Subject: New folding inspection quadcopter

We make survey equipment and sell it through dealers to utilities, mapping firms and rescue teams. They want a folding electric quadcopter that one person can carry to a mast or bridge. We plan 200 a year.

It must lift our 1.75 kg cameras, which stay as they are: a 22 mm bayonet spigot with three slots 100, 125 and 135° apart, a 4.5 mm lock hole in its shoulder, 14.5 mm from the axis, and contacts for 12 V, 3 A. They hang up to 200 mm below it when it stands. At least 80 % of the rotors' shake must stay off them.

Without payload it should weigh 3.6 kg, batteries included. Our chargers suit 22.8 V six-cell packs and are sized for 680 W in a loaded hover. We need 12 minutes of that with a fifth of the charge left. Crews change batteries without shutting the aircraft down.

Folded, with its propellers on, it goes into a bay of 470 x 310 x 180 mm. Anything taken off goes in a lid pocket of 500 x 400 x 30 mm. No tools in the field.

It works from -20 to 50 °C, in wind up to 22 m/s, and must get home through a shower. Full thrust should be twice the loaded weight. Count landings as twice that weight too. It must sense obstacles at 50 m ahead, behind and below, and carry remote identification as US rules require. Dealers must be able to change an arm without soldering.

Aim for a factory cost of 6,000 dollars, with no more than 40,000 dollars in moulds and tools. We assemble here, and buy from the usual suppliers: machining, sheet metal, castings, composites, plastics and rubber moulding, printing, springs, electronics, heat treatment and finishing.

# The design

## What the aircraft has to carry

Cameras weigh 17 N. My mass estimate, with 0.2 kg for cables, gives a loaded weight of 60 N, so a hover takes 15 N from each rotor. I size each for 33 N, or 132 N together.

- Arm: 33 N x 296 mm = 9.8 N m at its hinge.
- Landing at twice the weight: 120 N, or 60 N on each leg.

## Folding long arms into a 470 mm bay

| Choice | Options at the brief's limits | Result |
|---|---|---|
| Propellers | 15 inch: about 800 W in a loaded hover | Over 680 W |
| | 18 inch: about 670 W | Chosen |
| Arm levels | One: folded rotors lie 294 mm from their hinges, pods add 32 mm; end to end 2 x 326 = 652 mm | Too long |
| | Two, passing each other: 421 mm | Chosen |
| Legs | Fixed: 379 mm high | Too high |
| | Pull-out: about 156 mm without them | Chosen |
| Frame | Moulded carbon shell: large mould, hand lay-up | Costs too much |
| | Flat plates on milled ribs: no mould | Chosen |

The powers come from momentum theory: 60 N through four 458 mm discs needs 367 W, and I assume 55 % from battery to air. The electronics' 11 W and a camera's 36 W at most come on top.

The arms sit 62 mm apart in height. A motor with its propeller reaches 44 mm from its tube's axis and the other tube takes 8 mm, which leaves about 10 mm. Front rotors hang and rear ones stand, so the centres of all four propellers lie within 10 mm of one level. The front arms fold first, because the rear blade tips stow outside them.

## Rotors without gears

| Axis | Needed | Available |
|---|---|---|
| Rotor, loaded hover | 0.75 x 15/33 = 0.34 N m | 0.45 N m rated |
| Rotor, 33 N at 5,600 rpm | 0.75 N m | 0.75 N m peak |
| Fold | Friction, by hand | Latch holds it open |

At 340 rpm/V a motor gives 0.028 N m per ampere. The peak takes 27 A from a 40 A controller. Two 696 bearings carry each shaft. A spacer takes the hanging motors' thrust, and an end screw takes it on the standing ones.

Blades swing on shoulder screws and fold along the arm.

## An arm that opens to the same angle

The arm is a 16 x 14 mm carbon tube. At the socket's mouth it bears 33 x 271 / 166 mm³ = 54 MPa. It weighs 19 g; aluminium of that size would weigh 33 g.

The socket turns between two 2.5 mm plates. The arm's moment becomes a pull of 9,770 / 21.7 = 450 N in the lower plate and an equal push in the upper one. Each plate runs across the body, so the sideways forces of left and right arms balance in it.

The open arm lands on a set screw, and a thumb latch hooks behind a 3 mm pin. The hook is an arc about the latch's own pivot, so load on the arm cannot lift it. Dowels in the tube's ends lean the rotors by 2°.

## Legs and camera

Each leg is a 12 x 10 mm carbon tube, splayed 27.5°. Below its metal spigot a landing bends it with 60 sin 27.5° x 240 mm = 6.6 N m, or 76 MPa. A thumb lever frees it.

The camera hangs from four silicone balls of 6 N/mm. It sags 17/24 = 0.7 mm and bounces at about 19 Hz. The rotors hover near 63 Hz, so about a tenth of their shake should pass. The washers above the balls are 12 mm across and the holes below 10 mm, so a torn ball cannot drop the camera.

## Two packs, changed one at a time

Two packs of 4.35 Ah feed the bus through ideal-diode switches. One keeps the aircraft awake while the other is out. Together they hold 198 Wh; 80 % of that at 680 W lasts 14 minutes. They slide onto rails from the rear.

The bay's front wall is a dam with foam seals, and two scuppers drain it. The nylon top cover is fixed at its front, and its forked ears slide under shoulder screws as temperature changes its length.

## Materials at 200 aircraft a year

| Pieces | Material | Process and what it asks |
|---|---|---|
| Side frames, deck, tray, belly, payload plate | Phenolic laminate, 2 mm | Routed; flat |
| Bulkheads, ribs, hinge blocks, pods, leg sockets, tees | 6061-T6 | Milled; rounded inner corners |
| Yoke plates | 7075-T6 | Laser-cut, holes made in a jig |
| Arm sockets, latches, hubs | 7075-T6 | Milled |
| Leg spigots | 7075-T6 | Turned, then milled and drilled |
| Motor bases, bells | 6061-T6 | Turned, then milled |
| Hinge pins | 420 stainless | Turned, hardened, ground |
| Nose, tail, top cover, battery rails and bases | PA12 | Nylon powder printing; no draft |
| Blades | PA6-GF30 | Moulded; 800 of each hand a year |
| Battery cases | PC-ABS | Moulded; 0.6° draft |
| Feet | EPDM | Moulded |

Cost decides the first row. Phenolic plate is cheaper than carbon plate and does not screen the antennas, but it is much less stiff. The tooling limit keeps the covers printed and leaves moulds for the repeated blades, cases and feet.

Bought units include stators and magnet rings, speed controllers, flight controller, satellite receiver, radio, three 50 m laser rangers, fan, cells and tubes. The identification module sits inside the nylon nose, ahead of the metal bulkhead.

## Leads through a fold

Two power leads and a signal lead run inside each tube. At the hinge they form a ribbon 6.8 x 2.6 mm that bends the flat way at 12 mm radius. A bow in the body supplies the length that folding draws out. Bullet contacts in the pod pass through tube and liner, so an arm comes off without soldering.

The two packs are rated for 120 A together, enough to set a shorted lead alight. So each arm's plus lead starts behind a 40 A fuse, soldered to the power board. The 27 A peak is about two thirds of that rating.

## Building and opening it

Arms are built complete with pod and motor. Belly, ribs and loaded tray go together first, then bulkheads with their yokes, side frames, leg sockets and arms. The deck is held 60 mm up while the battery leads are plugged in. Nose and tail then close the body, with four screws each. Legs, batteries and propellers follow.

## Check against the brief

| Target | Verdict |
|---|---|
| Camera 1.75 kg, its bayonet and supply | Bayonet matches: pins 100, 125 and 135° apart, 4.2 mm bolt 14.5 mm out; but bore and spigot are both 22 mm, so the bore's tolerance must be set from measured cameras. Lift and the 12 V, 3 A supply to be tested |
| 200 mm under the mount | Met: 223 mm under the lock bolt |
| 80 % of shake kept off | To be tested; about 90 % calculated |
| 3.6 kg | Missed: frame 1,340 + arms 980 + rotors 500 + legs 174 + packs 1,130 = 4,124 g, without cables |
| 22.8 V packs | Met: six cells and 22.8 V in each pack |
| 680 W loaded hover | Missed on paper: rotors 667, on an assumed efficiency, + electronics 11 + camera up to 36 = 714 W. Tests must show 58 % instead of 55 %, or about 0.2 kg must go |
| 12 minutes | 14 calculated, 13 at 714 W; to be tested, also at -20 °C |
| Battery change while running | To be tested; one pack feeds the aircraft while the other is out |
| Folded bay | Met: about 421 x 277 x 156 mm over the blades, in 470 x 310 x 180 |
| Lid pocket | Met: the legs are about 386 x 299 mm, 24 mm thick over their bolts, and lie head to tail in 500 x 400 x 30 |
| No field tools | Met: arms, legs, packs and camera have hand-worked catches |
| -20 to 50 °C, 22 m/s, shower | To be tested |
| Thrust twice the weight | 132/60 = 2.2 calculated; to be tested |
| Landing at twice the weight | To be tested; 76 MPa in the leg tube, about 134 if only the front or rear feet touch |
| 50 m sensing, three ways | Rated 50 m, without margin; to be tested on dark targets in sunlight |
| Remote identification | Module fitted; compliance to be tested on the whole aircraft, control station's position included, and declared to the FAA |
| Arm change without soldering | Plug contacts allow it; drawing the leads out of the silicone that holds them in the tube is to be tested |
| 6,000 dollars, 40,000 in tools | Not costed; flat plates and printed covers serve it. Parts and four moulds must be priced before release |

Weak spots: the mass; the blade necks, at an estimated 42 MPa under full thrust; the laminate's stiffness; motors open to dust and rain; and folded arms held only by hinge friction. The frame's natural frequencies must be worked out against the rotors' 63 Hz; if they are close, the plates must be thicker. Motors that fail the shower test need shields, and arms that swing when carried need a strap; neither is in the model yet.

Three more points hold up the release:

1. Test the arm fuses' rating at 50 °C: they must carry the 27 A peak, because a blown fuse stops a rotor.
2. Spin moist moulded blades at 50 °C, above the drive's top speed of 7,000 rpm and through repeated starts, because a thrown blade can injure. If a neck cracks, it must be thickened in the mould and spun again before release.
3. Ask the buyer: will 4.3 kg do, cables included? Cells cut to what 12 minutes need, 680 W x 0.2 h / 0.8 = 170 Wh, would save only about 140 g of the 724 g excess. If it won't do, a lighter frame, arms and rotors have to be worked out for the other 580 g or so; the model doesn't have them.

design.py (build123d, millimetres) builds the pieces and their assembly, and ends with product, the parts list, where each made piece names the folder of its shop programs. Its other words: bodies: what moves as one, the first standing still; joins: how the copies of a body hold; joints: a tree, each at 0 in the pose drawn; stops: copies that meet at the end of a range; followers: pushed along until they touch; springs: their two ends; cables: drawn only; order: each copy with the way it comes from, and how far; show: about six seconds of the product at work; limbs: a latch, tab or flap that bends as part of its piece; carries: the load of its use; yearly: how many are made in a year; spec: the ratings, loads, sizes and flows of such a product; drives: what moves each axis; tools: tool points with their payload; balances: it walks, flies, swims or balances. Part 1 of 4:

FILE: design.py
"""Folding inspection quadcopter: carbon arms on two levels, hanging front rotors, two hot-swap batteries."""

import functools
import math

from build123d import *

# The nose points to -y. The hand controller and the payload are units of their own and are left out.

# ---- Threads: ISO metric coarse, and fine on the power switch
PITCH = {2: 0.4, 2.5: 0.45, 3: 0.5, 4: 0.7, 12: 0.75}
CLEAR = {2: 2.4, 2.5: 2.9, 3: 3.4}
SINK = 2.24  # ISO 10642 head, in diameters
PILOT = 1.7  # for 2.2 tapping screws
PRESS = 0.02  # a hole for an m6 dowel is reamed so much under size
LEAD_IN = 0.4  # chamfer at the mouth of a fit
TUBE_KEY_D, TUBE_KEY_L, TUBE_KEY_PLAY = 2.5, 6, 0.05  # dowels that clock the carbon tubes

# ---- Airframe
MID_Z, ARM_STEP = 297, 62  # middle of the frame; front arms above rear arms
FRONT_Z, REAR_Z = MID_Z + ARM_STEP / 2, MID_Z - ARM_STEP / 2
FRAME_X, FRAME_Y, FRAME_H = 49, 104, 86  # half width inside the side frames, half length, height
PLATE = 2
FLOOR_Z, DECK_Z = MID_Z - FRAME_H / 2, MID_Z + FRAME_H / 2
SIDE_X, BODY_X, BODY_LOW, BODY_TOP = FRAME_X + PLATE, 53, 250, 348
SKIN = 1.5  # wall of the covers
BULK_T = 6
BULK_Y = FRAME_Y - BULK_T / 2
BULK_SIDE, BULK_END = (-26, 0, 26), 43  # tapped holes in its edges
COVER_Y, COVER_X, COVER_GRIP, LIP_X, LIP_W, LIP_L = FRAME_Y + 5.5, 24, 3.5, 8, 26, 10  # nose and tail screw to a yoke and to a lip of belly or deck
FAN_DROP, FAN_SIDE, FAN_T, FAN_PITCH, FAN_BORE, FAN_HUB = 12, 40, 10, 32, 37.4, 21  # 40 mm fan
FAN_HOLES = [(x * FAN_PITCH / 2, z * FAN_PITCH / 2 - FAN_DROP) for x in (1, -1) for z in (1, -1)]
BULK_BAYS = [(0, 29, 62, 20), (30.5, -11, 17, 54), (-30.5, -11, 17, 54)]
FRONT_WINDOWS, REAR_POCKETS = [*BULK_BAYS, (0, -11, 36, 54)], [*BULK_BAYS, (0, 12.8, 36, 7), (0, -37, 36, 7)]
BULK_WEB, LINER_SLOT, TAIL_WAY, GROMMET_D = 1, (19.6, 10.6), (30.5, -3), 12  # the rear bulkhead is shut but for fan and leads
EDGE_TAP = 7.5
RIB_H, RIB_TOP_X, RIB_SIDE_TAP, RIB_END_TAP = 30, 36.5, 8, 7.5
TRAY_Z, TRAY_FROM, TRAY_TO, TRAY_WAY = FLOOR_Z + RIB_H, -95, 78, 63
TRAY_WINDOW, DECK_WINDOW = (70, 20, 6), (20, 12, 3)  # for leads
BOARD_WINDOW, PILOT_WINDOW = (70, 46, 6), (40, 38, 6)  # in the tray
TABS, TAB_W = (-70, 62), 14  # tray tabs in the side frames
LEAD_CLIPS, LEAD_CLIP_BORE = [(8, 321), (44, 321)], 6  # on the side frames, for the rear arms' leads

# ---- Arm folds. An arm's own frame: origin on the pivot, x along the tube, y toward the side it folds to
PIVOT_X, PIVOT_Y, SWEEP, FOLD = 57, 115, 35, 120
REACH, OFFSET, CANT = 296, 12, 2  # pivot to rotor; pivot to the tube's axis; lean of the rotors about the tube
ARM_D, TUBE_WALL = 16, 1  # roll-wrapped carbon tube 16 x 14
YOKE_T, YOKE_GAP, YOKE_BACK = 2.5, 19.2, PIVOT_Y - FRAME_Y
YOKE_H = YOKE_GAP / 2 + YOKE_T
SOCKET_L, SOCKET_W, SOCKET_H, SOCKET_FLOOR = 25, 21, 19, 1
SOCKET_IN, SOCKET_OUT = -OFFSET + SOCKET_W / 2, -OFFSET - SOCKET_W / 2
COLLAR_D, COLLAR_L, LUG_R, RELIEF_R = 23, 4, 5, 7.2
GLUE_GAP, SOCKET_WAY, BLOCK_WAY, SOCKET_KEY = 0.25, GROMMET_D, 10, 4
LINER_L, LINER_BORE, LINER_MOUTH, LINER_FLARE, RIBBON_PITCH = 38, 8.5, 9.6, 3, 2.1
BAY_DEPTH, BAY_H, BAY_CUTTER = 7, 8.6, 25  # room for the leads in the block's face
STOP_Y, STOP_Z, STOP_GAP, STOP_L = -19.5, 7, 0.8, 5  # the open arm lands on a set screw that stands so far out of the block
PIN_D, PIN_PLAY, BUSH_D, BUSH_L, BUSH_FLANGE, BUSH_T, BUSH_SEAT, FORK_PLAY = 4, 0.01, 5.5, 6, 9, 0.75, 11, 0.1
PIN_HEAD, PIN_HEAD_H, PIN_THREAD, PIN_RUN_OUT, PIN_SLOT, PIN_SLOT_H = 7, 1.8, 5.5, 1.2, 1, 0.9
BLOCK_IN, BLOCK_HOLE_X, BLOCK_HOLE_Z, BLOCK_TAP = -26, -21, 6.2, 6.8
CATCH, CATCH_D, HOOK_OVER, HOOK_PLAY, HOOK_RAMP = (1, -25.5), 3, 1.7, 0.02, 40
LATCH_PIN, LATCH_PIN_D, LATCH_PLAY, LATCH_H, LATCH_BACK = (13, -26), 2.5, 0.05, 11, -31
LATCH_SWING = 16  # to let go
SPRING_D, SPRING_WIRE, SPRING_COILS, SPRING_L, SPRING_FREE, SPRING_SEAT = 4, 0.5, 4.5, 6, 7.7, 4.3
SPRING_X, SPRING_FOOT = 20, SOCKET_OUT + 0.8

# ---- Pods and motors. Their frame: origin where shaft and tube axes cross, x outward, z toward the propeller
POD_R, POD_H, POD_TAIL, POD_TAIL_W = 30.5, 17.5, 59, 33
POD_WALL, POD_FLOOR, POD_SHELF, POD_TAP = 1.4, 2, 9.4, 6.8
LID_T, LID_OVER, LID_EDGE, LID_HOLLOW, LID_BROW, LID_BROW_T, POD_EDGE = 3, 0.8, 1.2, 2, 0.6, 1.2, 0.7
LID_HOLES = [(-55, 0), (13, 22.5), (13, -22.5)]
HOOD_FROM, HOOD_TO, HOOD_R, HOOD_BEVEL, TUBE_END = -38, -31, 9.5, 4, -35
CLAMP_FROM, CLAMP_L, CLAMP_W, CLAMP_T, CLAMP_SEAT, CLAMP_SINK, CLAMP_GAP = -57.5, 19, 32, 6, 3.9, 5, 0.4
CLAMP_HOLES = [(x, y) for x in (-53, -43) for y in (12.5, -12.5)]
SEAT_PLAY, POD_KEY, POD_KEY_Z = 0.05, -42, -12.5
LENS_W, LENS_H, BEZEL_W, BEZEL_H = 24, 8.5, 28, 11.5
VENT_Z, VENT_H, VENT_ARCS, VENT_CUTTER, VENT_PATH = (-3.4, -6.7), 1.2, ((84, 92), (114, 123)), 12, 33.7
ESC_D, ESC_Z, ESC_HOLES = 44, -5.5, [(0, 19), (0, -19)]
MOTOR_HOLES = [(15 * math.cos(math.radians(a)), 15 * math.sin(math.radians(a))) for a in range(45, 360, 90)]  # PCD 30
MOTOR_PILOT, PHASE_X, PHASE_D, BULLETS_X = 20, -16.5, 7, -7
BASE_D, BASE_T, BASE_SPIGOT = 57, 4.5, 1.5
NOTCHES, NOTCH_W, NOTCH_DEPTH = 8, 10, 3
TROUGH_IN, TROUGH_OUT = 18, 27
STATOR_D, STATOR_BORE, STATOR_Z, STACK, SLOTS, POLES = 50, 20, 9, 8, 24, 28  # 5008 stator
BEARING_BORE, BEARING_D, BEARING_W, BEARING_Z, PRELOAD_H = 6, 15, 5, (1, 12), 0.9  # 696, and its wave spring
BELL_D, BELL_FROM, BELL_RIM, BELL_TOP, BELL_FLAT = 58, 5, 23, 25, 32
BELL_GROOVES, GROOVE_W, GROOVE_DEPTH = (18, 20.6), 1, 1.2
BELL_EDGE = 0.2  # chamfer on the skirt's lip and the crown's rim
RING_D, RING_IRON, BELL_ROOM, BELL_ROOF = 56, 1.5, 53, 21
BELL_VENTS, BELL_VENT_D, BELL_VENT_R = 8, 9, 21
SHAFT_HEAD, SHAFT_HEAD_H, SHAFT_END, SHAFT_TAP, SPACER_D, SHAFT_WASHER_T = 10, 2, BEARING_Z[0] + 0.3, 7, 8.5, 0.8  # the shaft ends inside its bearing

# ---- Propellers, 18 x 6.1 inch
HUB_T, HUB_DISC, HUB_W, HUB_HOLES, HUB_SINK = 7, 27, 15, [(0, 9), (0, -9)], 3.2
BLADE_X, ROOT_D, ROOT_BORE, ROOT_T, WASHER_T, HUB_PLATE_T, HUB_PLATE_W = 21, 14.5, 5.5, 6, 0.8, 2, 11
SHOULDER_D, SHOULDER_L, SHOULDER_SINK, SHOULDER_THREAD, SHOULDER_NECK, SHOULDER_PLAY = 4, 12, 1.9, 4.5, 1, 0.05
HUB_TOP = BELL_TOP + HUB_T
BLADE_Z = HUB_TOP + WASHER_T + ROOT_T / 2
HUB_PLATE_Z = HUB_TOP + 2 * WASHER_T + ROOT_T
BLADE_LAND = 0.9  # blunt trailing edge
BLADE_NECK = 25  # length over which the oval neck becomes an aerofoil
# from the pivot; leading edge y, z; trailing edge y, z; thickness
BLADE_ROWS = [(3, 6.4, 0, -6.4, 0, 5.2), (10, 7.5, 0.9, -8.5, -0.8, 5.1), (18, 9.3, 2.2, -13.5, -3.8, 4.6), (28, 11.5, 3, -21, -7.9, 3.8), (43, 13, 3.2, -24.5, -9.4, 3),
              (70, 13, 2.6, -23.5, -6.7, 2.6), (105, 11.5, 1.4, -20.5, -4.4, 2.3), (145, 9, 0.7, -17, -3.2, 2), (172, 6.8, 0, -15, -2.8, 1.8), (186, 5.5, -0.5, -14, -2.8, 1.7),
              (195, 4.4, -1.2, -13.4, -3.3, 1.7), (200, 3, -2.6, -13, -4.5, 1.8), (204, 0.5, -5.3, -12.5, -6.8, 2), (208, -4, -9.2, -12, -10, 2.1)]

# ---- Legs. A leg's own frame: origin in the socket's mouth, z up along the tube, x outward
SKID_X, LEG_Y, SPLAY, LEG_L, LEG_D = 190, -10, 27.5, 254, 12  # carbon tube 12 x 10
FOOT_D, FOOT_SOLE, FOOT_BORE, SKID_L = 23, 11, 15, 370
MOUTH_X, MOUTH_Z = SKID_X - LEG_L * math.sin(math.radians(SPLAY)), FOOT_SOLE + LEG_L * math.cos(math.radians(SPLAY))
LEG_SOCKET_W, LEG_FLANGE_T, LEG_FLANGE_W, SIGHT_Z, SIGHT_D = 17, 3, 34, 8, 4.5
LEG_BORE, LEG_PLAY, LEG_IN, KEY_Z, KEY_D = 33, 0.1, 18, 30, 3  # the tube itself stands LEG_IN deep in the socket
SPIGOT_END, SPIGOT_BORE, SPIGOT_HOLLOW, SPIGOT_KEY, SPIGOT_CONE = -14, 6, 22, 13, 2.5
LEG_HOLES_Y, LEG_HOLES_Z = (LEG_Y - 13, LEG_Y + 13), (263, 277)
LEVER_PIN, LEVER_PIN_D, LEVER_W, LEVER_SWING, LEVER_ENDS, LEVER_BACK, LEVER_PAD, FENCE_X, FENCE_TOP = (10.5, 14), 2, 8, 11, (1, 38), 9.8, 14.5, 11.2, 30
LEVER_SEAT, SEAT_ENDS, LEVER_SPRING = 7.2, (14.5, 41), (7.2, 6)  # the lever is sunk, so that it can be worked under the folded arm
LOCK_Z, LOCK_D, LOCK_L, LOCK_HOLE, LOCK_RISE, LOCK_TILT, LOCK_DEPTH, LOCK_WINDOW = 28, 3, 6, 4, 0.35, 12, 3.9, 5
TEE_T, TEE_GAP, TEE_L, TEE_STEM, TEE_TOP, TEE_EDGE = 8, 0.2, 40, 27, 24.5, 1.5
TEE_HOLES_Y, TEE_HOLES_Z, SKID_BOLTS, LEG_END = 9.5, (10, 20), 14.5, 6.5
TEE_KEY, TEE_KEY_L = 15, 14

# ---- Nose, tail and top
NOSE_Y, CHIN_Y, CORNER_Y, CREASE_Z = -200, -192, -127, 296
NOSE_CHIN, NOSE_CREASE, NOSE_FACE, NOSE_BROW = 16, 20.5, 25.5, 21.5  # half widths of the front facet
NOSE_WAIST, CHEEK_Z, BROW_Z = 42, 314, 337
NOTCH_X, NOTCH_Y = 30, 147.5  # room for the hinges
CHEEK_SCREW = (-153, 331)
CHEEK_PAD, CLIP_T, CLIP_NECK, CLIP_BORE = 2.2, 1.6, 4.5, 3  # the cheek screws hold cable clips
BROW_R, SEAM_W, SEAM_DEPTH = 8, 0.6, 0.4  # blend at the brow's corners; seam across the front facet
BROW_DROP = 1  # the hollow leans in so much lower than the outside, which keeps the wall under the brow whole
TAIL_Y, TAIL_W, TAIL_TOP = 168, 26, 338.5
TAIL_SLOT, KEEL_SLOT, KEEL_SLOTS = (38, 3.6), (40, 4.5), (122, 130, 138)  # air outlets, 1,200 mm2 together
EYE_Z, EYE_PITCH, EYE_D, TAIL_EYE_Z = 325, 15, 12, 316
RANGER_W, RANGER_H, RANGER_L, RANGER_EAR, RANGER_HOLES = 30, 19, 34, 14.5, 38
DOWN_EYE = (-29.5, 45)
PUCK_Y, PUCK_D, PUCK_H, RING_H, RING_FLUTES = -148, 80, 16, 6.5, 90
PUCK_HOLES = [(22, 0), (-22, 0), (0, 22)]
LAMP_W, LAMP_L, LAMP_H = 11.6, 22.6, 19.4
LAMP_Y, LAMP_Z = CORNER_Y + LAMP_L / 2, CREASE_Z + LAMP_H / 2
LAMP_BOARD, LAMP_WAY = (18, 15, 1), 5

# ---- Batteries
PACK_X, PACK_W, PACK_Z, PACK_H, PACK_EDGE, PACK_CORNER = 25, 48.6, 345.4, 33.6, 1.9, 2.6
PANEL_W, PANEL_Z, PANEL_DEPTH = 41, (13, 30), 0.6
PACK_FROM, PACK_L, PACK_WALL, PACK_DRAFT = -62, 184, 1.4, 0.6
CELL_FROM, CELL_L, CELL_T, INSIDE_W, GUARD_Y, GUARD_T = 13, 167.5, 4.7, 44.8, 8.5, 1.6
SWELL = PACK_H - 2 * PACK_WALL - 6 * CELL_T  # 9 % of the stack is left for the cells to grow
RAIL_FROM, RAIL_NECK, RAIL_HEAD, RAIL_H, RAIL_LIP, RAIL_RAMP, RAMP_TIP = -52, 12, 18, 3.1, 1.3, 8, 0.4
RAIL_HOLES, TONGUE_ROOT, TONGUE_BEND, TONGUE_END, TONGUE_T, TONGUE_SWING = (-42, 20, 86), 98, 103, 135, 2.4, 6
BARB, BARB_LEAN, HEEL = 1.6, 10, 1
HEEL_PLAY = 1.2  # the barb still rises behind a hot pack
PLUG_Z, PLUG_W, PLUG_H, PLUG_HOLES, PLUG_SEAT, PLUG_BACK = 351.5, 20, 8, 29, 4, 12
PLUG_SEAL_W, PLUG_SEAL_T, DECK_SEAL_W, DECK_SEAL_T, SQUEEZE = 2, 1.5, 3.5, 2, 0.3  # closed-cell foam
SCUPPER_L, SCUPPER_H = 12, 3.5  # they drain the bay's front corners
PRONG, MOUTH, FUNNEL = (13.6, 2.6), (15.2, 3.8), 0.7  # of the battery connector
TOP_Z, EAR_T = DECK_Z + PLATE, 1.1
EAR_PLAY, EAR_TRAVEL = 0.4, 1.3
STEP_D, STEP_L, STEP_THREAD, STEP_HEAD, STEP_HEAD_H = 4.5, 1.4, 8, 5.7, 1.65  # of the deck screws, whose head is that of ISO 7380 M3

# ---- Payload mount and avionics
MOUNT_Y, MOUNT_D, MOUNT_H, MOUNT_Z = -49, 36, 17, 242
MOUNT_BORE, MOUNT_DEPTH, MOUNT_WAY, DETENT_Z, BAYONET_Z, PLUNGER_L = 22, 15, 12, -6.2, -13, 9
MOUNT_PCD, BAYONET_ANGLES, CONTACT_PEG = 29, (-90, 10, 135), (8.5, 0)  # the pins' unequal angles let a payload in one way only
MOUNT_HOLES = [(MOUNT_PCD / 2 * math.cos(math.radians(a)), MOUNT_PCD / 2 * math.sin(math.radians(a))) for a in range(45, 360, 90)]
BOLT_D, BOLT_OUT, BOLT_TRAVEL, KNOB_Z, KNOB_SLOT = 4.2, 1.8, 2, -11, 2.2  # the payload's lock, at the back of the mount
KNOB_D, KNOB_T, KNOB_L, KNOB_Y = 9, 2, 8, 20.6
LOCK_SWITCH, LOCK_SWITCH_Y, LOCK_SWITCH_Z, LOCK_SWITCH_TRAVEL = (8.3, 5.3, 1.6), KNOB_Y + KNOB_T / 2, (-4, 3.5), 2.2  # over the knob
PAYLOAD_PLATE, SCALLOP_R, SCALLOP_DEPTH = (87, 93), 26, 12
DAMPERS = [(x, MOUNT_Y + y) for x in (36, -36) for y in (39, -39)]
DAMPER_D, DAMPER_NECK, DAMPER_WALL, HANGER_D, HANGER_L, CAP_D, CAP_T = 16, 10, 1.5, 5, 20, 12, 1
HANGER_NOSE_D, HANGER_NOSE_L = 4, 1.2  # passes through the damper's roof
DAMPER_TOP, HANGER_TOP = (MOUNT_Z + PLATE + HANGER_L + roof for roof in (DAMPER_WALL, HANGER_NOSE_L))
BOARD_Y, BOARD, STANDOFF = -62, (90, 64, 1.6), 10
BOARD_Z = TRAY_Z + PLATE + STANDOFF
BOARD_HOLES = [(x, y) for x in (40.5, -40.5) for y in (27.5, -27.5)]
PACK_PLUGS, ARM_PLUGS = [(33, 0), (-33, 0)], [(-15, 26), (15, 26), (-29, 26), (29, 26)]  # XT60 and XT30
PACK_PLUG_H, PACK_PINS, PACK_PIN_D, ARM_PLUG_H, ARM_PINS, ARM_PIN_D = 22, 7.2, 4.5, 14, 5, 2.7
ARM_FUSE, ARM_FUSES = (3.1, 10.1, 3.1), [(-15, 16), (15, 16), (-23, 16), (23, 16)]  # one beside each arm's plug
PILOT_PLUG, LAMP_PLUGS, RADIO_PLUG, PAYLOAD_PLUG = (0, 27), [(-29, -27.5), (29, -27.5)], (7, -1), (-6, -1)
GAUGE_PLUGS, BACKUP_PLUG, SWITCH_PLUG, LOCK_PLUG = [(39.5, 15), (-39.5, 15)], (-32, 15.6), (32, 15), (-6, 12)
PILOT_Y, PILOT_L, PILOT_PORTS, PILOT_HOLES = 18, 62, 5.8, [(x, y) for x in (21, -21) for y in (27, -27)]  # flight controller
SHIELD_W, SHIELD_L, SHIELD_H, SHIELD_T, SHIELD_R, SHIELD_FOOT, SHIELD_TAB, SHIELD_HOLE = 56, 48, 34, 0.5, 1, 11, 16, 34
RADIO, RADIO_HOLES = (27, 50), [(0, 33), (0, -33)]
BEACON, BEACON_AT, BEACON_PAD = (30, 20, 8), (-146, 274), 2.2  # the identification module, on the nose's flank
DIPOLE, NOSE_DIPOLE_Y, FIN_Y = (36, 10, 1), -172, 148  # one lies across the nose, the other stands on a fin in the tail
USB_Y, USB_Z, USB_HOLES = -62, 291.5, 22
SWITCH, SWITCH_D, SWITCH_HOLE, SWITCH_TABS, SWITCH_DEPTH, SWITCH_TRAVEL = (-16, 305), 12, 12.2, 5, 23, 1.5
AERIAL_Y, AERIAL_Z, AERIAL_T, AERIAL_HOLES, AERIAL_DOWEL = -40, 308, 6, 16, (0, -3)
AERIAL_MAST = [(3.5, 5), (-3.5, 5)]

UP = (Align.CENTER, Align.CENTER, Align.MIN)
DOWN = (Align.CENTER, Align.CENTER, Align.MAX)
CUT = Mode.SUBTRACT
X, Y, Z = Vector(1, 0, 0), Vector(0, 1, 0), Vector(0, 0, 1)


def facing(at, way):
    return Location(Plane(at, z_dir=way))


def turned(point, angle):
    c, s = math.cos(math.radians(angle)), math.sin(math.radians(angle))
    return (point[0] * c - point[1] * s, point[0] * s + point[1] * c, *point[2:])


def both_sides(half):
    return [*half, *((-x, *rest) for x, *rest in reversed(half))]


def outline(corners, plane=Plane.XY):
    """A sketch through corners (x, y) or (x, y, radius)."""
    with BuildSketch(plane) as sketch:
        Polygon(*[c[:2] for c in corners], align=None)
        for x, y, *radius in corners:
            if radius:
                fillet(sketch.vertices().sort_by_distance((x, y, 0))[0], radius[0])
    return sketch.sketch


def block(xs, ys, zs, mode=Mode.ADD):
    """A box between two limits on each axis."""
    with Locations(tuple(sum(v) / 2 for v in (xs, ys, zs))):
        Box(*(abs(v[1] - v[0]) for v in (xs, ys, zs)), mode=mode)


def boss(points, way, d, length, mode=Mode.ADD):
    with Locations(*[facing(p, way) for p in points]):
        Cylinder(d / 2, length, align=UP, mode=mode)


def holes(points, way, d, depth):
    boss(points, way, d, depth, CUT)


def tapped(points, way, d, depth):
    """Blind threads, drilled three pitches deeper."""
    holes(points, way, d, depth)
    holes(points, way, d - PITCH[d], depth + 3 * PITCH[d])


def countersunk(points, way, d, depth):
    holes(points, way, CLEAR[d], depth)
    with Locations(*[facing(p, way) for p in points]):
        Cone(SINK * d / 2, CLEAR[d] / 2, (SINK * d - CLEAR[d]) / 2, align=UP, mode=CUT)


def lead_in(points, way, d, size=LEAD_IN):
    """A chamfer at the mouth of holes."""
    with Locations(*[facing(p, way) for p in points]):
        Cone(d / 2 + size, d / 2, size, align=UP, mode=CUT)


def at_z(points, z):
    return [(x, y, z) for x, y in points]


def pair(x, y, pitch):
    return [(x - pitch / 2, y), (x + pitch / 2, y)]


def shifted(points, dx, dy):
    return [(x + dx, y + dy) for x, y in points]


# ================================================================ Frame
BLOCK_SCREWS = [(s * (PIVOT_X + BLOCK_HOLE_X), ARM_STEP / 2 + t * BLOCK_HOLE_Z) for s in (1, -1) for t in (1, -1)]
SIDE_HOLES = [(s * BULK_Y, MID_Z + z) for s in (1, -1) for z in BULK_SIDE]
END_HOLES = [(s * BULK_END, t * BULK_Y) for s in (1, -1) for t in (1, -1)]
RIB_HOLES = [(s * RIB_TOP_X, y) for s in (1, -1) for y in LEG_HOLES_Y]
LEG_HOLES = [(y, z) for y in LEG_HOLES_Y for z in LEG_HOLES_Z]
RANGER_EARS = pair(0, 0, RANGER_HOLES)
DOWN_EARS = shifted([turned(p, 90) for p in RANGER_EARS], *DOWN_EYE)
RAIL_SCREWS = [(s * PACK_X, y) for s in (1, -1) for y in RAIL_HOLES]
SHIELD_HOLES = pair(0, 0, 2 * SHIELD_HOLE)
TAB_SLOTS = [(y, TRAY_Z + PLATE / 2) for y in TABS]
GILLS = [(-56 - 7 * k, FLOOR_Z + RIB_H / 2 - 1) for k in range(5)]  # under the tray, so that rain passes no board
BAY_Y, DECK_WAY_Y = PACK_FROM - 0.2, PACK_FROM - 12  # front wall of the battery bay; where the leads go down
DECK_WAYS = pair(0, DECK_WAY_Y, 2 * PACK_X)
SEAL_SCREWS = [(x, DECK_WAY_Y) for x in (-42, 0, 42)]
LINER_X = PIVOT_X - (OFFSET + (YOKE_BACK + BULK_WEB / 2) * math.cos(math.radians(SWEEP))) / math.sin(math.radians(SWEEP))  # where a cable liner crosses the web
LINER_WAYS = pair(0, ARM_STEP / 2, 2 * LINER_X)
NOSE_LIP, TAIL_LIP = (pair(0, s * COVER_Y, 2 * LIP_X) for s in (-1, 1))
NOSE_POSTS, TAIL_POSTS = (pair(0, s * COVER_Y, 2 * COVER_X) for s in (-1, 1))


def lipped(half_width, end):
    """Plan of a plate as long as the frame, with a lip at its front (-1) or rear (1) end."""
    return outline(both_sides([(half_width, -end * FRAME_Y, 1), (half_width, end * FRAME_Y, 1), (LIP_W / 2, end * FRAME_Y, 2), (LIP_W / 2, end * (FRAME_Y + LIP_L), 3)]))


def bulkhead(bays, depth):
    """Lies flat, its outer face up."""
    with BuildPart() as plate:
        Box(2 * FRAME_X, FRAME_H, BULK_T, align=UP)
        with BuildSketch():
            for x, y, width, height in bays:
                with Locations((x, y)):
                    RectangleRounded(width, height, 3.4)
        extrude(amount=depth, mode=CUT)
        holes(at_z(BLOCK_SCREWS, 0), Z, CLEAR[3], BULK_T)
        for s in (1, -1):
            tapped([(s * FRAME_X, y, BULK_T / 2) for y in BULK_SIDE], -s * X, 3, EDGE_TAP)
            tapped([(x, s * FRAME_H / 2, BULK_T / 2) for x in (BULK_END, -BULK_END)], -s * Y, 3, EDGE_TAP)
    return plate.part


def make_front_bulkhead():
    """Open, for the leads and for the air from the nose."""
    return bulkhead(FRONT_WINDOWS, BULK_T)


def make_rear_bulkhead():
    """Its webs part the fan's outlet from its inlet, so that the air is drawn over the boards."""
    with BuildPart() as plate:
        add(bulkhead(REAR_POCKETS, BULK_T - BULK_WEB))
        with BuildSketch():
            with Locations((0, -FAN_DROP)):
                Circle(FAN_BORE / 2)
            with Locations(*LINER_WAYS):
                SlotOverall(*LINER_SLOT)
            with Locations(TAIL_WAY):
                Circle(GROMMET_D / 2)
        extrude(amount=BULK_T, mode=CUT)
        holes(at_z(FAN_HOLES, 0), Z, 3, BULK_T)
    return plate.part


def make_leg_rib():
    """Ties the two leg sockets together and carries the tray.."""
    with BuildPart() as rib:
        with BuildSketch():
            with Locations((0, RIB_H / 2)):
                Rectangle(2 * FRAME_X, RIB_H)
                with GridLocations(33, 0, 2, 1):
                    RectangleRounded(29, RIB_H - 8, 5, mode=CUT)
                with GridLocations(60, 0, 2, 1):
                    SlotOverall(16, 9, mode=CUT)
        extrude(amount=BULK_T)
        for s in (1, -1):
            tapped([(s * FRAME_X, z - FLOOR_Z, BULK_T / 2) for z in LEG_HOLES_Z], -s * X, 3, RIB_SIDE_TAP)
            tapped([(x, (1 + s) * RIB_H / 2, BULK_T / 2) for x in (RIB_TOP_X, -RIB_TOP_X)], -s * Y, 3, RIB_END_TAP)
    return rib.part


def side_frame(port):
    """Lies flat: x runs aft, y up from the floor."""
    with BuildPart() as frame:
        with BuildSketch():
            with Locations((0, (BODY_LOW + DECK_Z) / 2)):
                Rectangle(2 * FRAME_Y, DECK_Z - BODY_LOW)
            with Locations(*TAB_SLOTS):
                SlotOverall(TAB_W + PLATE + 0.4, PLATE + 0.2, mode=CUT)
            with Locations(*GILLS):
                SlotOverall(20, 3, rotation=65, mode=CUT)
            if port:
                with Locations((USB_Y, USB_Z)):
                    SlotOverall(13, 7, mode=CUT)
                with Locations(SWITCH):
                    Circle(SWITCH_HOLE / 2, mode=CUT)
        extrude(amount=PLATE)
        holes(at_z(SIDE_HOLES + LEG_HOLES, 0), Z, CLEAR[3], PLATE)
        holes(at_z(LEAD_CLIPS + (pair(USB_Y, USB_Z, USB_HOLES) if port else pair(AERIAL_Y, AERIAL_Z, AERIAL_HOLES)), 0), Z, CLEAR[2.5], PLATE)
    return frame.part


def make_port_frame():
    return side_frame(True)


def make_starboard_frame():
    return side_frame(False)


def make_belly_plate():
    with BuildPart() as belly:
        with BuildSketch():
            add(lipped(FRAME_X - 0.1, -1))
            with Locations(DOWN_EYE):
                RectangleRounded(RANGER_H + 0.6, RANGER_W + 0.6, 2, mode=CUT)
            with Locations((0, MOUNT_Y)):
                Circle(MOUNT_WAY / 2, mode=CUT)
        extrude(amount=PLATE)
        holes(at_z(END_HOLES + RIB_HOLES, 0), Z, CLEAR[3], PLATE)
        holes(at_z(DAMPERS, 0), Z, DAMPER_NECK, PLATE)
        holes(at_z(shifted(RADIO_HOLES, *RADIO) + NOSE_LIP, 0), Z, CLEAR[2.5], PLATE)
        holes(at_z(DOWN_EARS, 0), Z, CLEAR[2], PLATE)
    return belly.part


def make_avionics_tray():
    with BuildPart() as tray:
        with BuildSketch():
            with Locations((0, (TRAY_FROM + TRAY_TO) / 2)):
                RectangleRounded(2 * FRAME_X - 0.4, TRAY_TO - TRAY_FROM, 3)
            with Locations(*[(0, y) for y in TABS]):
                Rectangle(2 * SIDE_X, TAB_W)
            with Locations(*[(s * (FRAME_X - 0.2), y + t * (TAB_W / 2 + 1.6)) for s in (1, -1) for t in (1, -1) for y in TABS]):
                Circle(1.6, mode=CUT)  # reliefs, so that the tabs seat
            with Locations((0, BOARD_Y)):
                RectangleRounded(*BOARD_WINDOW, mode=CUT)
            with Locations((0, PILOT_Y)):
                RectangleRounded(*PILOT_WINDOW, mode=CUT)
            with Locations((0, TRAY_WAY)):
                RectangleRounded(*TRAY_WINDOW, mode=CUT)  # leads to the lower floor
        extrude(amount=PLATE)
        holes(at_z(RIB_HOLES + shifted(BOARD_HOLES, 0, BOARD_Y) + shifted(SHIELD_HOLES, 0, PILOT_Y), 0), Z, CLEAR[3], PLATE)
        holes(at_z(shifted(PILOT_HOLES, 0, PILOT_Y), 0), Z, CLEAR[2.5], PLATE)
    return tray.part


def make_battery_deck():
    with BuildPart() as deck:
        with BuildSketch():
            add(lipped(SIDE_X, 1))
            with Locations(*DECK_WAYS):
                RectangleRounded(*DECK_WINDOW, mode=CUT)  # battery leads
        extrude(amount=PLATE)
        holes(at_z(END_HOLES + RAIL_SCREWS, 0), Z, CLEAR[3], PLATE)
        holes(at_z(TAIL_LIP, 0), Z, CLEAR[2.5], PLATE)
        holes(at_z(SEAL_SCREWS, 0), Z, CLEAR[2], PLATE)
    return deck.part


def make_payload_plate():
    across, along = (size + 2 * (SCALLOP_R - SCALLOP_DEPTH) for size in PAYLOAD_PLATE)
    with BuildPart() as plate:
        with BuildSketch():
            RectangleRounded(*PAYLOAD_PLATE, 7)
            with Locations(*pair(0, 0, across), (0, along / 2), (0, -along / 2)):
                Circle(SCALLOP_R, mode=CUT)
            Circle(MOUNT_WAY / 2, mode=CUT)
            with Locations((0, LOCK_SWITCH_Y)):
                RectangleRounded(*(size + 0.2 for size in LOCK_SWITCH), mode=CUT)
        extrude(amount=PLATE)
        holes(at_z(MOUNT_HOLES + shifted(DAMPERS, 0, -MOUNT_Y), 0), Z, CLEAR[3], PLATE)
    return plate.part


BAYONET_PINS = [(turned((MOUNT_D / 2, 0, BAYONET_Z), a), turned((-1, 0, 0), a)) for a in BAYONET_ANGLES]


def make_payload_mount():
    """Bayonet socket: the payload's spigot twists onto three pins, a ball takes up its play, and the lock drops into its shoulder."""
    with BuildPart() as mount:
        Cylinder(MOUNT_D / 2, MOUNT_H, align=DOWN)
        holes([(0, 0, -MOUNT_H)], Z, MOUNT_BORE, MOUNT_DEPTH)
        chamfer(mount.edges().group_by(Axis.Z)[0], 0.8)
        holes([(0, 0, 0)], -Z, MOUNT_WAY, MOUNT_H)
        tapped(at_z(MOUNT_HOLES, 0), -Z, 3, 6)
        holes([(0, -MOUNT_D / 2, DETENT_Z)], Y, 4, MOUNT_D / 2)
        for point, inward in BAYONET_PINS:
            holes([point], inward, 2.5 - PRESS, MOUNT_D / 2)
        holes([(*CONTACT_PEG, 0)], -Z, 2.05, MOUNT_H - MOUNT_DEPTH)
        holes([(0, MOUNT_PCD / 2, 0)], -Z, SPRING_SEAT, MOUNT_H)
        with BuildSketch(Plane.XZ.offset(-MOUNT_D / 2)):
            with Locations((0, KNOB_Z + BOLT_TRAVEL / 2)):
                SlotOverall(BOLT_TRAVEL + 2, KNOB_SLOT, rotation=90)
        extrude(amount=(MOUNT_D - MOUNT_PCD) / 2, mode=CUT)
    return mount.part


def make_payload_lock():
    """The payload pushes it up, and it springs out at the end of the twist."""
    with BuildPart() as lock:
        boss([(0, 0, -SPRING_L)], -Z, BOLT_D, MOUNT_H + BOLT_OUT - SPRING_L)
        chamfer(lock.edges().sort_by(Axis.Z)[0], 0.3)
        holes([(0, BOLT_D / 2, KNOB_Z)], -Y, 2, BOLT_D)
    return lock.part


def make_antenna_mount():
    """Takes the mast of a second satellite antenna on two screws and a dowel. Lies on its back, y up."""
    with BuildPart() as mount:
        with BuildSketch():
            RectangleRounded(AERIAL_HOLES + 8, 20, 3)
        extrude(amount=AERIAL_T)
        holes(at_z(pair(0, 0, AERIAL_HOLES), 0), Z, 2.5, AERIAL_T)
        holes(at_z(AERIAL_MAST, 0), Z, 3, AERIAL_T)
        holes([(*AERIAL_DOWEL, 0)], Z, 4 - PRESS, AERIAL_T)
    return mount.part


def make_shield():
    """Screens the flight controller from the power leads, which are clipped to the side frames, clear of it.."""
    w, top, t = SHIELD_W / 2, SHIELD_H, SHIELD_T
    small, large = SHIELD_R, SHIELD_R + SHIELD_T
    outer = both_sides([(w + SHIELD_FOOT, t), (w, t, small), (w, top, large)])
    inner = both_sides([(w + SHIELD_FOOT, 0), (w - t, 0, large), (w - t, top - t, small)])
    with BuildPart() as shield:
        extrude(outline(outer + inner[::-1], Plane.XZ), amount=SHIELD_L / 2, both=True)
        for s in (1, -1):
            block((-SHIELD_W, SHIELD_W), (s * SHIELD_TAB / 2, s * SHIELD_L), (0, large + 0.5), CUT)
        holes(at_z(SHIELD_HOLES, 0), Z, CLEAR[3], t)
    return shield.part


def make_power_board():
    with BuildPart() as board:
        with BuildSketch():
            Rectangle(*BOARD[:2])
        extrude(amount=BOARD[2])
        holes(at_z(BOARD_HOLES, 0), Z, 3.2, BOARD[2])
        holes([(x, y + s * PACK_PINS / 2, 0) for x, y in PACK_PLUGS for s in (1, -1)], Z, PACK_PIN_D, BOARD[2])
        holes([(x + s * ARM_PINS / 2, y, 0) for x, y in ARM_PLUGS for s in (1, -1)], Z, ARM_PIN_D, BOARD[2])
    return board.part


def make_lamp_board():
    with BuildPart() as board:
        with BuildSketch():
            Rectangle(*LAMP_BOARD[:2])
        extrude(amount=LAMP_BOARD[2])
    return board.part


# ================================================================ Covers
def tier(levels, inset=0, past=0, round_front=0):
    """A faceted body through levels (z, corners of the right half from the front facet back to the bulkhead)."""
    with BuildPart() as body:
        for z, corners in levels:
            (x0, y0), *rest = corners
            way = math.copysign(1, y0)
            half = [(x0 - inset * 0.8, y0 - way * inset, *([round_front - inset] if round_front else [])), *((x - inset * 1.05, y - way * inset * 0.15, *radius) for x, y, *radius in rest)]
            add(outline(both_sides([*half, (half[-1][0], way * (FRAME_Y - past))]), Plane.XY.offset(z)))
        loft(ruled=True)
    return body.part


def raised(level, by):
    return level[0] + by, level[1]


def cheek(s):
    """The frame of a cheek screw: z out of the nose, y up."""
    y, z = CHEEK_SCREW
    slope = (NOSE_WAIST - NOSE_FACE) / (CORNER_Y - NOSE_Y)
    return Location(Plane((s * (NOSE_FACE + slope * (y - NOSE_Y)), y, z), x_dir=(slope, s, 0), z_dir=(s, -slope, 0)))


CHIN = (BODY_LOW, [(NOSE_CHIN, CHIN_Y), (BODY_X - 1.3, CORNER_Y + 10)])
CREASE = (CREASE_Z, [(NOSE_CREASE, NOSE_Y), (BODY_X, CORNER_Y)])


def flank(y, z):
    """The frame of a point on the nose's lower starboard flank: z into the nose, x aft."""
    low, high = (Vector(-x0 - (x1 - x0) * (y - y0) / (y1 - y0), y, level) for level, ((x0, y0), (x1, y1)) in (CHIN, CREASE))
    aft = sum((Vector(x0 - x1, y1 - y0) for _, ((x0, y0), (x1, y1)) in (CHIN, CREASE)), Vector())
    return Location(Plane(low + (high - low) * ((z - low.Z) / (high.Z - low.Z)), x_dir=aft, z_dir=aft.cross(high - low)))


def make_nose_cover():
    band_z = FRONT_Z + YOKE_H + 0.3
    face = [(z, [(w, NOSE_Y), (NOSE_WAIST, CORNER_Y)]) for z, w in ((CREASE_Z, NOSE_CREASE - 1), (CHEEK_Z, NOSE_FACE), (BROW_Z, NOSE_FACE), (band_z, NOSE_BROW))]
    slope = [raised(level, -BROW_DROP) for level in face[2:]]
    band = [(NOSE_BROW, NOSE_Y), (NOSE_BROW + 6, NOSE_Y + 7, BROW_R), (BODY_X, -PIVOT_Y - 1)]
    brow = [(band_z, band), (BODY_TOP - 1, band), (BODY_TOP, [(x - 1, y + 0.8, *radius) for x, y, *radius in band])]
    ears = [(x, NOSE_Y + SKIN + RANGER_EAR, EYE_Z) for x, _ in RANGER_EARS]
    with BuildPart() as nose:
        add([tier([CHIN, CREASE], round_front=6), tier(face), tier(brow)])
        add(tier([raised(CHIN, SKIN), raised(CREASE, -SKIN)], SKIN, 1, 6), mode=CUT)
        add(tier([(CREASE_Z - 2 * SKIN, [(NOSE_CREASE - 2, NOSE_Y + 1), (NOSE_WAIST, CORNER_Y)]), *face[:2], *slope, raised(face[-1], SKIN)], SKIN, 1), mode=CUT)
        add(tier([raised(brow[0], 1), (BODY_TOP - SKIN, band)], SKIN, 1), mode=CUT)
        for s in (1, -1):
            block((s * NOTCH_X, s * BODY_X), (-NOTCH_Y, -FRAME_Y), (FRONT_Z - YOKE_H - 0.3, band_z), CUT)
            holes([(s * NOSE_WAIST, LAMP_Y + LAMP_WAY, LAMP_Z)], -s * X, 6, 2 * SKIN)
            with Locations(cheek(s)):
                boss([(0, 0, -SKIN / 2)], -Z, 7, CHEEK_PAD - SKIN / 2)
                holes([(0, 0, 0)], -Z, CLEAR[2.5], CHEEK_PAD)
        block((-NOSE_FACE, NOSE_FACE), (NOSE_Y - 1, NOSE_Y + SEAM_DEPTH), (CREASE_Z, CREASE_Z + SEAM_W), CUT)
        with Locations(flank(*BEACON_AT) * Pos(0, 0, SKIN / 2)):
            Box(*BEACON[:2], BEACON_PAD - SKIN / 2, align=UP)
        boss(at_z(NOSE_POSTS, FRONT_Z + YOKE_H), Z, 8.4, BODY_TOP - FRONT_Z - YOKE_H - 0.5)  # they stand on the upper yoke plate
        holes(at_z(NOSE_POSTS, FRONT_Z + YOKE_H), Z, CLEAR[2.5], COVER_GRIP)
        holes(at_z(NOSE_POSTS, FRONT_Z + YOKE_H + COVER_GRIP), Z, 5.3, BODY_TOP - FRONT_Z)
        block((-LIP_W / 2 - 4, LIP_W / 2 + 4), (-FRAME_Y - LIP_L - 2, -FRAME_Y), (BODY_LOW, FLOOR_Z + SKIN))  # a step over the belly's lip
        block((-LIP_W / 2 - 2.5, LIP_W / 2 + 2.5), (-FRAME_Y - LIP_L - 0.5, -FRAME_Y), (BODY_LOW, FLOOR_Z), CUT)
        boss(at_z(NOSE_LIP, FLOOR_Z), Z, 7.5, 6.5)
        holes(at_z(NOSE_LIP, FLOOR_Z), Z, 3.5, 5)
        boss(ears, -Y, 6, RANGER_EAR + 0.5)
        holes(ears, -Y, PILOT, 9)
        with BuildSketch(Plane.XZ.offset(-NOSE_Y)):
            with Locations((0, EYE_Z)):
                SlotCenterToCenter(EYE_PITCH, EYE_D + 0.6)
        extrude(amount=-SKIN, mode=CUT)
        holes(at_z(shifted(PUCK_HOLES, 0, PUCK_Y), BODY_TOP), -Z, CLEAR[2.5], SKIN)
        holes([(0, PUCK_Y, BODY_TOP)], -Z, 8, SKIN)
        with BuildSketch(Plane.XY.offset(BODY_LOW)):  # air inlets, through which the puck's screws are driven
            with Locations((0, PUCK_Y - 11), (0, PUCK_Y), (0, PUCK_Y + 11), (0, PUCK_Y + 22)):
                SlotOverall(50, 5.5)
        extrude(amount=SKIN, mode=CUT)
    return nose.part

def make_tail_cover():
    step_z = REAR_Z + YOKE_H + 0.3
    keel = [(BODY_LOW, [(TAIL_W - 8, TAIL_Y - 10), (NOSE_WAIST, -CORNER_Y)]), (step_z, [(TAIL_W - 4, TAIL_Y), (NOSE_WAIST, -CORNER_Y)])]
    upper = [(z, [(w, y), (SIDE_X, PIVOT_Y + 5)]) for z, w, y in ((step_z, TAIL_W - 4, TAIL_Y), (MID_Z, TAIL_W, TAIL_Y), (TAIL_TOP - 9, TAIL_W, TAIL_Y), (TAIL_TOP, TAIL_W, TAIL_Y - 8))]
    ears = [(x, TAIL_Y - SKIN - RANGER_EAR, TAIL_EYE_Z) for x, _ in RANGER_EARS]
    with BuildPart() as tail:
        add([tier(keel), tier(upper)])
        add(tier([raised(keel[0], SKIN), raised(keel[1], 2 * SKIN)], SKIN, 1), mode=CUT)
        add(tier([raised(upper[0], SKIN), *upper[1:-1], raised(upper[-1], -SKIN)], SKIN, 1), mode=CUT)
        for s in (1, -1):
            block((s * NOTCH_X, s * BODY_X), (FRAME_Y, NOTCH_Y), (REAR_Z - YOKE_H - 0.3, step_z), CUT)
        boss(at_z(TAIL_POSTS, REAR_Z - YOKE_H), -Z, 8.4, REAR_Z - YOKE_H - BODY_LOW - 0.5)  # they hang under the lower yoke plate
        holes(at_z(TAIL_POSTS, REAR_Z - YOKE_H), -Z, CLEAR[2.5], COVER_GRIP)
        holes(at_z(TAIL_POSTS, REAR_Z - YOKE_H - COVER_GRIP), -Z, 5.3, SKIN)
        boss(at_z(TAIL_LIP, DECK_Z), -Z, 7.5, 6.5)
        holes(at_z(TAIL_LIP, DECK_Z), -Z, 3.5, 5)
        boss(ears, Y, 6, RANGER_EAR + 0.5)
        holes(ears, Y, PILOT, 9)
        with BuildSketch(Plane.XZ.offset(-TAIL_Y)):
            with Locations((0, TAIL_EYE_Z)):
                SlotCenterToCenter(EYE_PITCH, EYE_D + 0.6)
            with Locations((0, MID_Z - 4)):
                with GridLocations(0, 5, 1, 5):
                    SlotOverall(*TAIL_SLOT)
        extrude(amount=SKIN + 0.2, mode=CUT)
        with BuildSketch(Plane.XY.offset(BODY_LOW)):
            with Locations(*[(0, y) for y in KEEL_SLOTS]):
                SlotOverall(*KEEL_SLOT)
        extrude(amount=SKIN, mode=CUT)
        floor, top = BODY_LOW + SKIN / 2, BODY_LOW + SKIN + DIPOLE[0] + 2
        block((-DIPOLE[1] / 2 - 1, DIPOLE[1] / 2 + 1), (FIN_Y, FIN_Y + SKIN), (floor, top))
        extrude(outline([(FIN_Y + SKIN, floor), (FIN_Y + 7, floor), (FIN_Y + SKIN, top)], Plane.YZ), amount=SKIN / 2, both=True)  # the fin's gusset
    return tail.part


def deck_seal_plan(grow=0, z=0):
    """A frame round each window of the deck, and a strip from side to side behind them."""
    width, length, radius = DECK_WINDOW
    with BuildSketch(Plane.XY.offset(z)) as plan:
        with Locations(*DECK_WAYS):
            RectangleRounded(width + 2 * (DECK_SEAL_W + grow), length + 2 * (DECK_SEAL_W + grow), radius + grow)
        with Locations((0, DECK_WAY_Y + (length + DECK_SEAL_W) / 2)):
            Rectangle(2 * SIDE_X - 0.4 + 2 * grow, DECK_SEAL_W + 2 * grow)
    return plan.sketch


def make_top_cover():
    """Rim of the battery bay, and the block that holds the two battery sockets. Its wall is a dam: the leads go down behind the sockets' seals, and rain runs out through the scuppers.
    The three seal screws fix it; its four ears slide under the heads of the deck screws."""
    seat, top, back = BAY_Y - PLUG_SEAT, PLUG_Z + PLUG_H / 2 + PLUG_SEAL_W + 0.2 + SKIN, BAY_Y - PLUG_SEAT - PLUG_BACK - 1
    seal_floor, wide = seat - PLUG_SEAL_T * (1 - SQUEEZE), PACK_X + PLUG_HOLES / 2 + 5
    with BuildPart() as cover:
        extrude(outline(both_sides([(BODY_X, DECK_Z), (BODY_X, BODY_TOP - 1), (BODY_X - 1, BODY_TOP)]), Plane.XZ), amount=FRAME_Y, both=True)
        block((-SIDE_X - 0.15, SIDE_X + 0.15), (-FRAME_Y, FRAME_Y), (DECK_Z, TOP_Z), CUT)
        block((-FRAME_X - 0.8, FRAME_X + 0.8), (BAY_Y, FRAME_Y), (TOP_Z, BODY_TOP), CUT)
        block((-BODY_X, BODY_X), (BAY_Y, BAY_Y + SCUPPER_L), (TOP_Z, TOP_Z + SCUPPER_H), CUT)
        extrude(outline([(back - 8, BODY_TOP), (BAY_Y, BODY_TOP), (BAY_Y, top), (back, top)], Plane.YZ), amount=wide, both=True)
        block((-38, 38), (-FRAME_Y + SKIN, back - 6), (TOP_Z, BODY_TOP - SKIN), CUT)
        block((SKIN - SIDE_X, SIDE_X - SKIN), (9 - FRAME_Y, back - 6), (TOP_Z, BODY_TOP - SKIN), CUT)
        extrude(deck_seal_plan(0.3, TOP_Z), amount=DECK_SEAL_T * (1 - SQUEEZE), mode=CUT)
        holes(at_z(SEAL_SCREWS, TOP_Z), Z, PILOT, 5.5)
        for s in (1, -1):
            x = s * PACK_X
            block((s * (BULK_END - 4), s * SIDE_X), (FRAME_Y - 9, FRAME_Y), (TOP_Z, TOP_Z + EAR_T))
            for width, height, end in ((PLUG_HOLES + 6, PLUG_H + 2 * PLUG_SEAL_W, seat), (PLUG_W + 2 * PLUG_SEAL_W, PLUG_H + 2 * PLUG_SEAL_W, seal_floor), (PLUG_W, PLUG_H, back)):
                block((x - width / 2 - 0.2, x + width / 2 + 0.2), (end, BAY_Y), (PLUG_Z - height / 2 - 0.2, PLUG_Z + height / 2 + 0.2), CUT)
            block((x - PLUG_W / 2 - 0.2, x + PLUG_W / 2 + 0.2), (back, seal_floor - SKIN), (TOP_Z, PLUG_Z), CUT)
            holes([(x + t * PLUG_HOLES / 2, seat, PLUG_Z) for t in (1, -1)], -Y, PILOT, 9)
        with BuildSketch(Plane.XY.offset(TOP_Z)):
            with Locations(*[(x, math.copysign(FRAME_Y, y)) for x, y in END_HOLES]):
                SlotCenterToCenter(2 * (FRAME_Y - BULK_Y + EAR_TRAVEL), STEP_D + EAR_PLAY, rotation=90)
        extrude(amount=BODY_TOP - TOP_Z, mode=CUT)
        holes(at_z(END_HOLES, TOP_Z + EAR_T), Z, 6.6, BODY_TOP - TOP_Z)
    return cover.part


def make_deck_seal():
    """Between top cover and deck, drawn at its free thickness.."""
    with BuildPart() as seal:
        with BuildSketch():
            add(deck_seal_plan())
            with Locations(*DECK_WAYS):
                RectangleRounded(*DECK_WINDOW, mode=CUT)
        extrude(amount=DECK_SEAL_T)
    return seal.part


def make_socket_seal():
    """Behind a battery socket's flange, drawn at its free thickness.."""
    with BuildPart() as seal:
        with BuildSketch():
            RectangleRounded(PLUG_W + 2 * PLUG_SEAL_W, PLUG_H + 2 * PLUG_SEAL_W, 0.5)
            Rectangle(PLUG_W, PLUG_H, mode=CUT)
        extrude(amount=PLUG_SEAL_T)
    return seal.part


def make_side_lens():
    """Open toward the nose wall, which is its -z side."""
    with BuildPart() as lens:
        Box(LAMP_L, LAMP_H, LAMP_W, align=UP)
        offset(amount=-1.5, openings=lens.faces().sort_by(Axis.Z)[0])
    return lens.part


# ================================================================ Batteries
def make_battery_rail():
    """A T rail whose tail is a sprung tongue. Its barb leans over the battery's heel, so that a pull draws it up.."""
    end, low, under, crest = PACK_FROM + PACK_L + HEEL + HEEL_PLAY, RAIL_H - TONGUE_T, RAIL_H - RAIL_LIP, PACK_Z - TOP_Z + BARB
    half = [(RAIL_NECK / 2, 0), (RAIL_NECK / 2, under), (RAIL_HEAD / 2, under), (RAIL_HEAD / 2, RAIL_H)]
    lean = (crest - RAIL_H) * math.tan(math.radians(BARB_LEAN))
    tongue = [(TONGUE_ROOT, low), (TONGUE_END, low), (TONGUE_END, RAIL_H), (end + 7, RAIL_H), (end + 1, crest), (end - lean, crest), (end, RAIL_H), (TONGUE_ROOT, RAIL_H)]
    ramp = [(TONGUE_ROOT - RAIL_RAMP, under), (TONGUE_ROOT, under), (TONGUE_ROOT, RAIL_H - RAMP_TIP)]
    with BuildPart() as rail:
        extrude(outline(both_sides(half), Plane.XZ.offset(-RAIL_FROM)), amount=TONGUE_ROOT - RAIL_FROM, dir=Y)
        chamfer(rail.edges().filter_by(Axis.Z).group_by(Axis.Y)[-1].sort_by(Axis.Z)[-2:], 2)
        for s in (1, -1):
            extrude(outline(ramp, Plane.YZ.offset(s * RAIL_NECK / 2)), amount=RAIL_HEAD / 2, dir=s * X, mode=CUT)
        extrude(outline(tongue, Plane.YZ), amount=RAIL_NECK / 2, both=True)
        chamfer(rail.edges().filter_by(Axis.Z).group_by(Axis.Y)[-1], 2)
        countersunk([(0, y, RAIL_H) for y in RAIL_HOLES], -Z, 3, RAIL_H)
    return rail.part


def case_solid(wall=0):
    """The battery's outside, or its hollow. A battery's origin is the lower edge of its front face."""
    front = wall and wall + PANEL_DEPTH / 2
    with BuildPart() as solid:
        with BuildSketch(Plane.XY.offset(PACK_WALL)):
            with Locations((0, (PACK_L + front - wall) / 2)):
                RectangleRounded(PACK_W - 2 * wall, PACK_L - front - wall, PACK_CORNER - wall)
        extrude(amount=PACK_H - PACK_WALL - wall, taper=PACK_DRAFT)
        fillet(solid.edges().group_by(Axis.Z)[-1], PACK_EDGE - wall)
    return solid.part


def case_notch():
    """For the receptacle.."""
    with BuildPart() as notch:
        with BuildSketch(Plane.XY.offset(PACK_WALL)):
            Rectangle(PLUG_W - 0.8, 8)
        extrude(amount=PLUG_Z - PACK_Z + 3.2 - PACK_WALL, taper=3)
    return notch.part


def make_battery_case():
    with BuildPart() as case:
        add(case_solid())
        add([case_solid(PACK_WALL), case_notch()], mode=CUT)
        block((-PANEL_W / 2, PANEL_W / 2), (0, PANEL_DEPTH), PANEL_Z, CUT)
    return case.part


def make_battery_base():
    """Closes the case from below, and runs on the rail. The runners start with a ramp and end closed, so that it goes on one way only.."""
    drop, first, last = PACK_Z - TOP_Z, 2, FRAME_Y - PACK_FROM
    lip, inner, groove = RAIL_H - RAIL_LIP - 0.25 - drop, RAIL_NECK / 2 + 0.3, RAIL_HEAD / 2 + 0.3
    runner = [(inner, -drop), (groove + 2, -drop), (groove + 2, 0), (groove, 0), (groove, lip), (inner, lip)]
    ramp = [(first, RAMP_TIP - drop), (first + RAIL_RAMP, lip), (first, lip)]
    heel = [(PACK_L, 0), (PACK_L + HEEL, 0), (PACK_L + HEEL - PACK_WALL * math.tan(math.radians(BARB_LEAN)), PACK_WALL), (PACK_L, PACK_WALL)]
    with BuildPart() as base:
        with BuildSketch():
            with Locations((0, PACK_L / 2)):
                RectangleRounded(PACK_W, PACK_L, PACK_CORNER)
        extrude(amount=PACK_WALL)
        extrude(outline(heel, Plane.YZ), amount=RAIL_HEAD / 2, both=True)
        for s in (1, -1):
            extrude(outline([(s * x, z) for x, z in runner], Plane.XZ.offset(-first)), amount=last - first, dir=Y)
            extrude(outline([(s * inner, first), (s * (inner + 1.5), first), (s * inner, first + 4)]), amount=drop, dir=-Z, mode=CUT)
            block((s * inner, s * groove), (TONGUE_ROOT - PACK_FROM + 0.6, last), (lip, 0))
        extrude(outline(ramp, Plane.YZ), amount=groove, both=True, mode=CUT)
        block((1 - PLUG_W / 2, PLUG_W / 2 - 1), (0, GUARD_Y), (PACK_WALL, PLUG_Z - PACK_Z - 3))  # under the receptacle
        block((1 - INSIDE_W / 2, INSIDE_W / 2 - 1), (CELL_FROM + CELL_L + 0.2, PACK_L - PACK_WALL - 0.2), (PACK_WALL, 4))  # locates the case
        holes(at_z(pair(0, GUARD_Y / 2, INSIDE_W - 10), 0), Z, 3, PACK_WALL)  # vents
    return base.part


# ================================================================ Arm folds
def swept(x, y, *radius):
    """From an open arm's frame to its hinge's, which is square to the body."""
    return turned((x, y, *radius), -SWEEP)


YOKE_SCREWS = [(-10, 5.5), swept(-10.5, -18.6)[:2]]
YOKE_TAPS = pair(0, PIVOT_Y - COVER_Y, 2 * COVER_X)
BUSH_Z = (YOKE_GAP - FORK_PLAY) / 2 - BUSH_T


def across_yoke(points):
    return [(s * (PIVOT_X + x), y) for s in (1, -1) for x, y in points]


def make_yoke_plate():
    """One above and one below each pair of hinges."""
    end = [(-30, -2, 6), swept(-13, -24, 4), swept(-3.5, -29.5, 3), swept(4, -29.5, 3), swept(14, -21.5, 3), swept(14, SOCKET_IN, 4), (4, YOKE_BACK, 2)]
    with BuildPart() as plate:
        extrude(outline(both_sides([(PIVOT_X + x, *rest) for x, *rest in end])), amount=YOKE_T, dir=Z)
        holes(at_z(across_yoke([(0, 0)]), 0), Z, PIN_D, YOKE_T)
        lead_in(at_z(across_yoke([(0, 0)]), 0), Z, PIN_D, LEAD_IN / 2)
        lead_in(at_z(across_yoke([(0, 0)]), YOKE_T), -Z, PIN_D, LEAD_IN / 2)
        holes(at_z(across_yoke([swept(*CATCH)]), 0), Z, CATCH_D - PRESS, YOKE_T)
        holes(at_z(YOKE_TAPS, 0), Z, 2.5, YOKE_T)
        countersunk(at_z(across_yoke(YOKE_SCREWS), YOKE_T), -Z, 3, YOKE_T)
    return plate.part


def make_hinge_block():
    """Spaces the yoke plates, and stops the folded arm. The open arm lands on the stop screw, beside the bay in which the leads lie."""
    shut = FOLD - SWEEP
    far = (YOKE_BACK - SOCKET_IN * math.cos(math.radians(shut))) / math.sin(math.radians(shut))
    corners = [swept(-STOP_GAP, SOCKET_OUT), swept(-STOP_GAP, 0), turned((5, SOCKET_IN), shut), turned((far, SOCKET_IN), shut), (BLOCK_IN, YOKE_BACK), (BLOCK_IN, -5, 3), swept(-12, SOCKET_OUT, 3)]
    with BuildPart() as hinge:
        extrude(outline(corners), amount=YOKE_GAP / 2, both=True)
        Cylinder(RELIEF_R, YOKE_GAP, mode=CUT)
        with BuildSketch(Plane.XY.rotated((0, 0, -SWEEP))):
            with Locations((BAY_CUTTER / 2 - BAY_DEPTH, -OFFSET - BAY_CUTTER / 2)):
                SlotCenterToCenter(BAY_CUTTER, BAY_CUTTER, rotation=90)
        extrude(amount=BAY_H / 2, both=True, mode=CUT)
        holes([(*swept(1, -OFFSET), 0)], (*swept(-1, 0), 0), BLOCK_WAY, 32)
        tapped([swept(-STOP_GAP, STOP_Y, STOP_Z)], swept(-1, 0, 0), 3, STOP_L)
        for s in (1, -1):
            tapped(at_z(YOKE_SCREWS, s * YOKE_GAP / 2), -s * Z, 3, BLOCK_TAP)
        tapped([(BLOCK_HOLE_X, YOKE_BACK, s * BLOCK_HOLE_Z) for s in (1, -1)], -Y, 3, BLOCK_TAP)
    return hinge.part
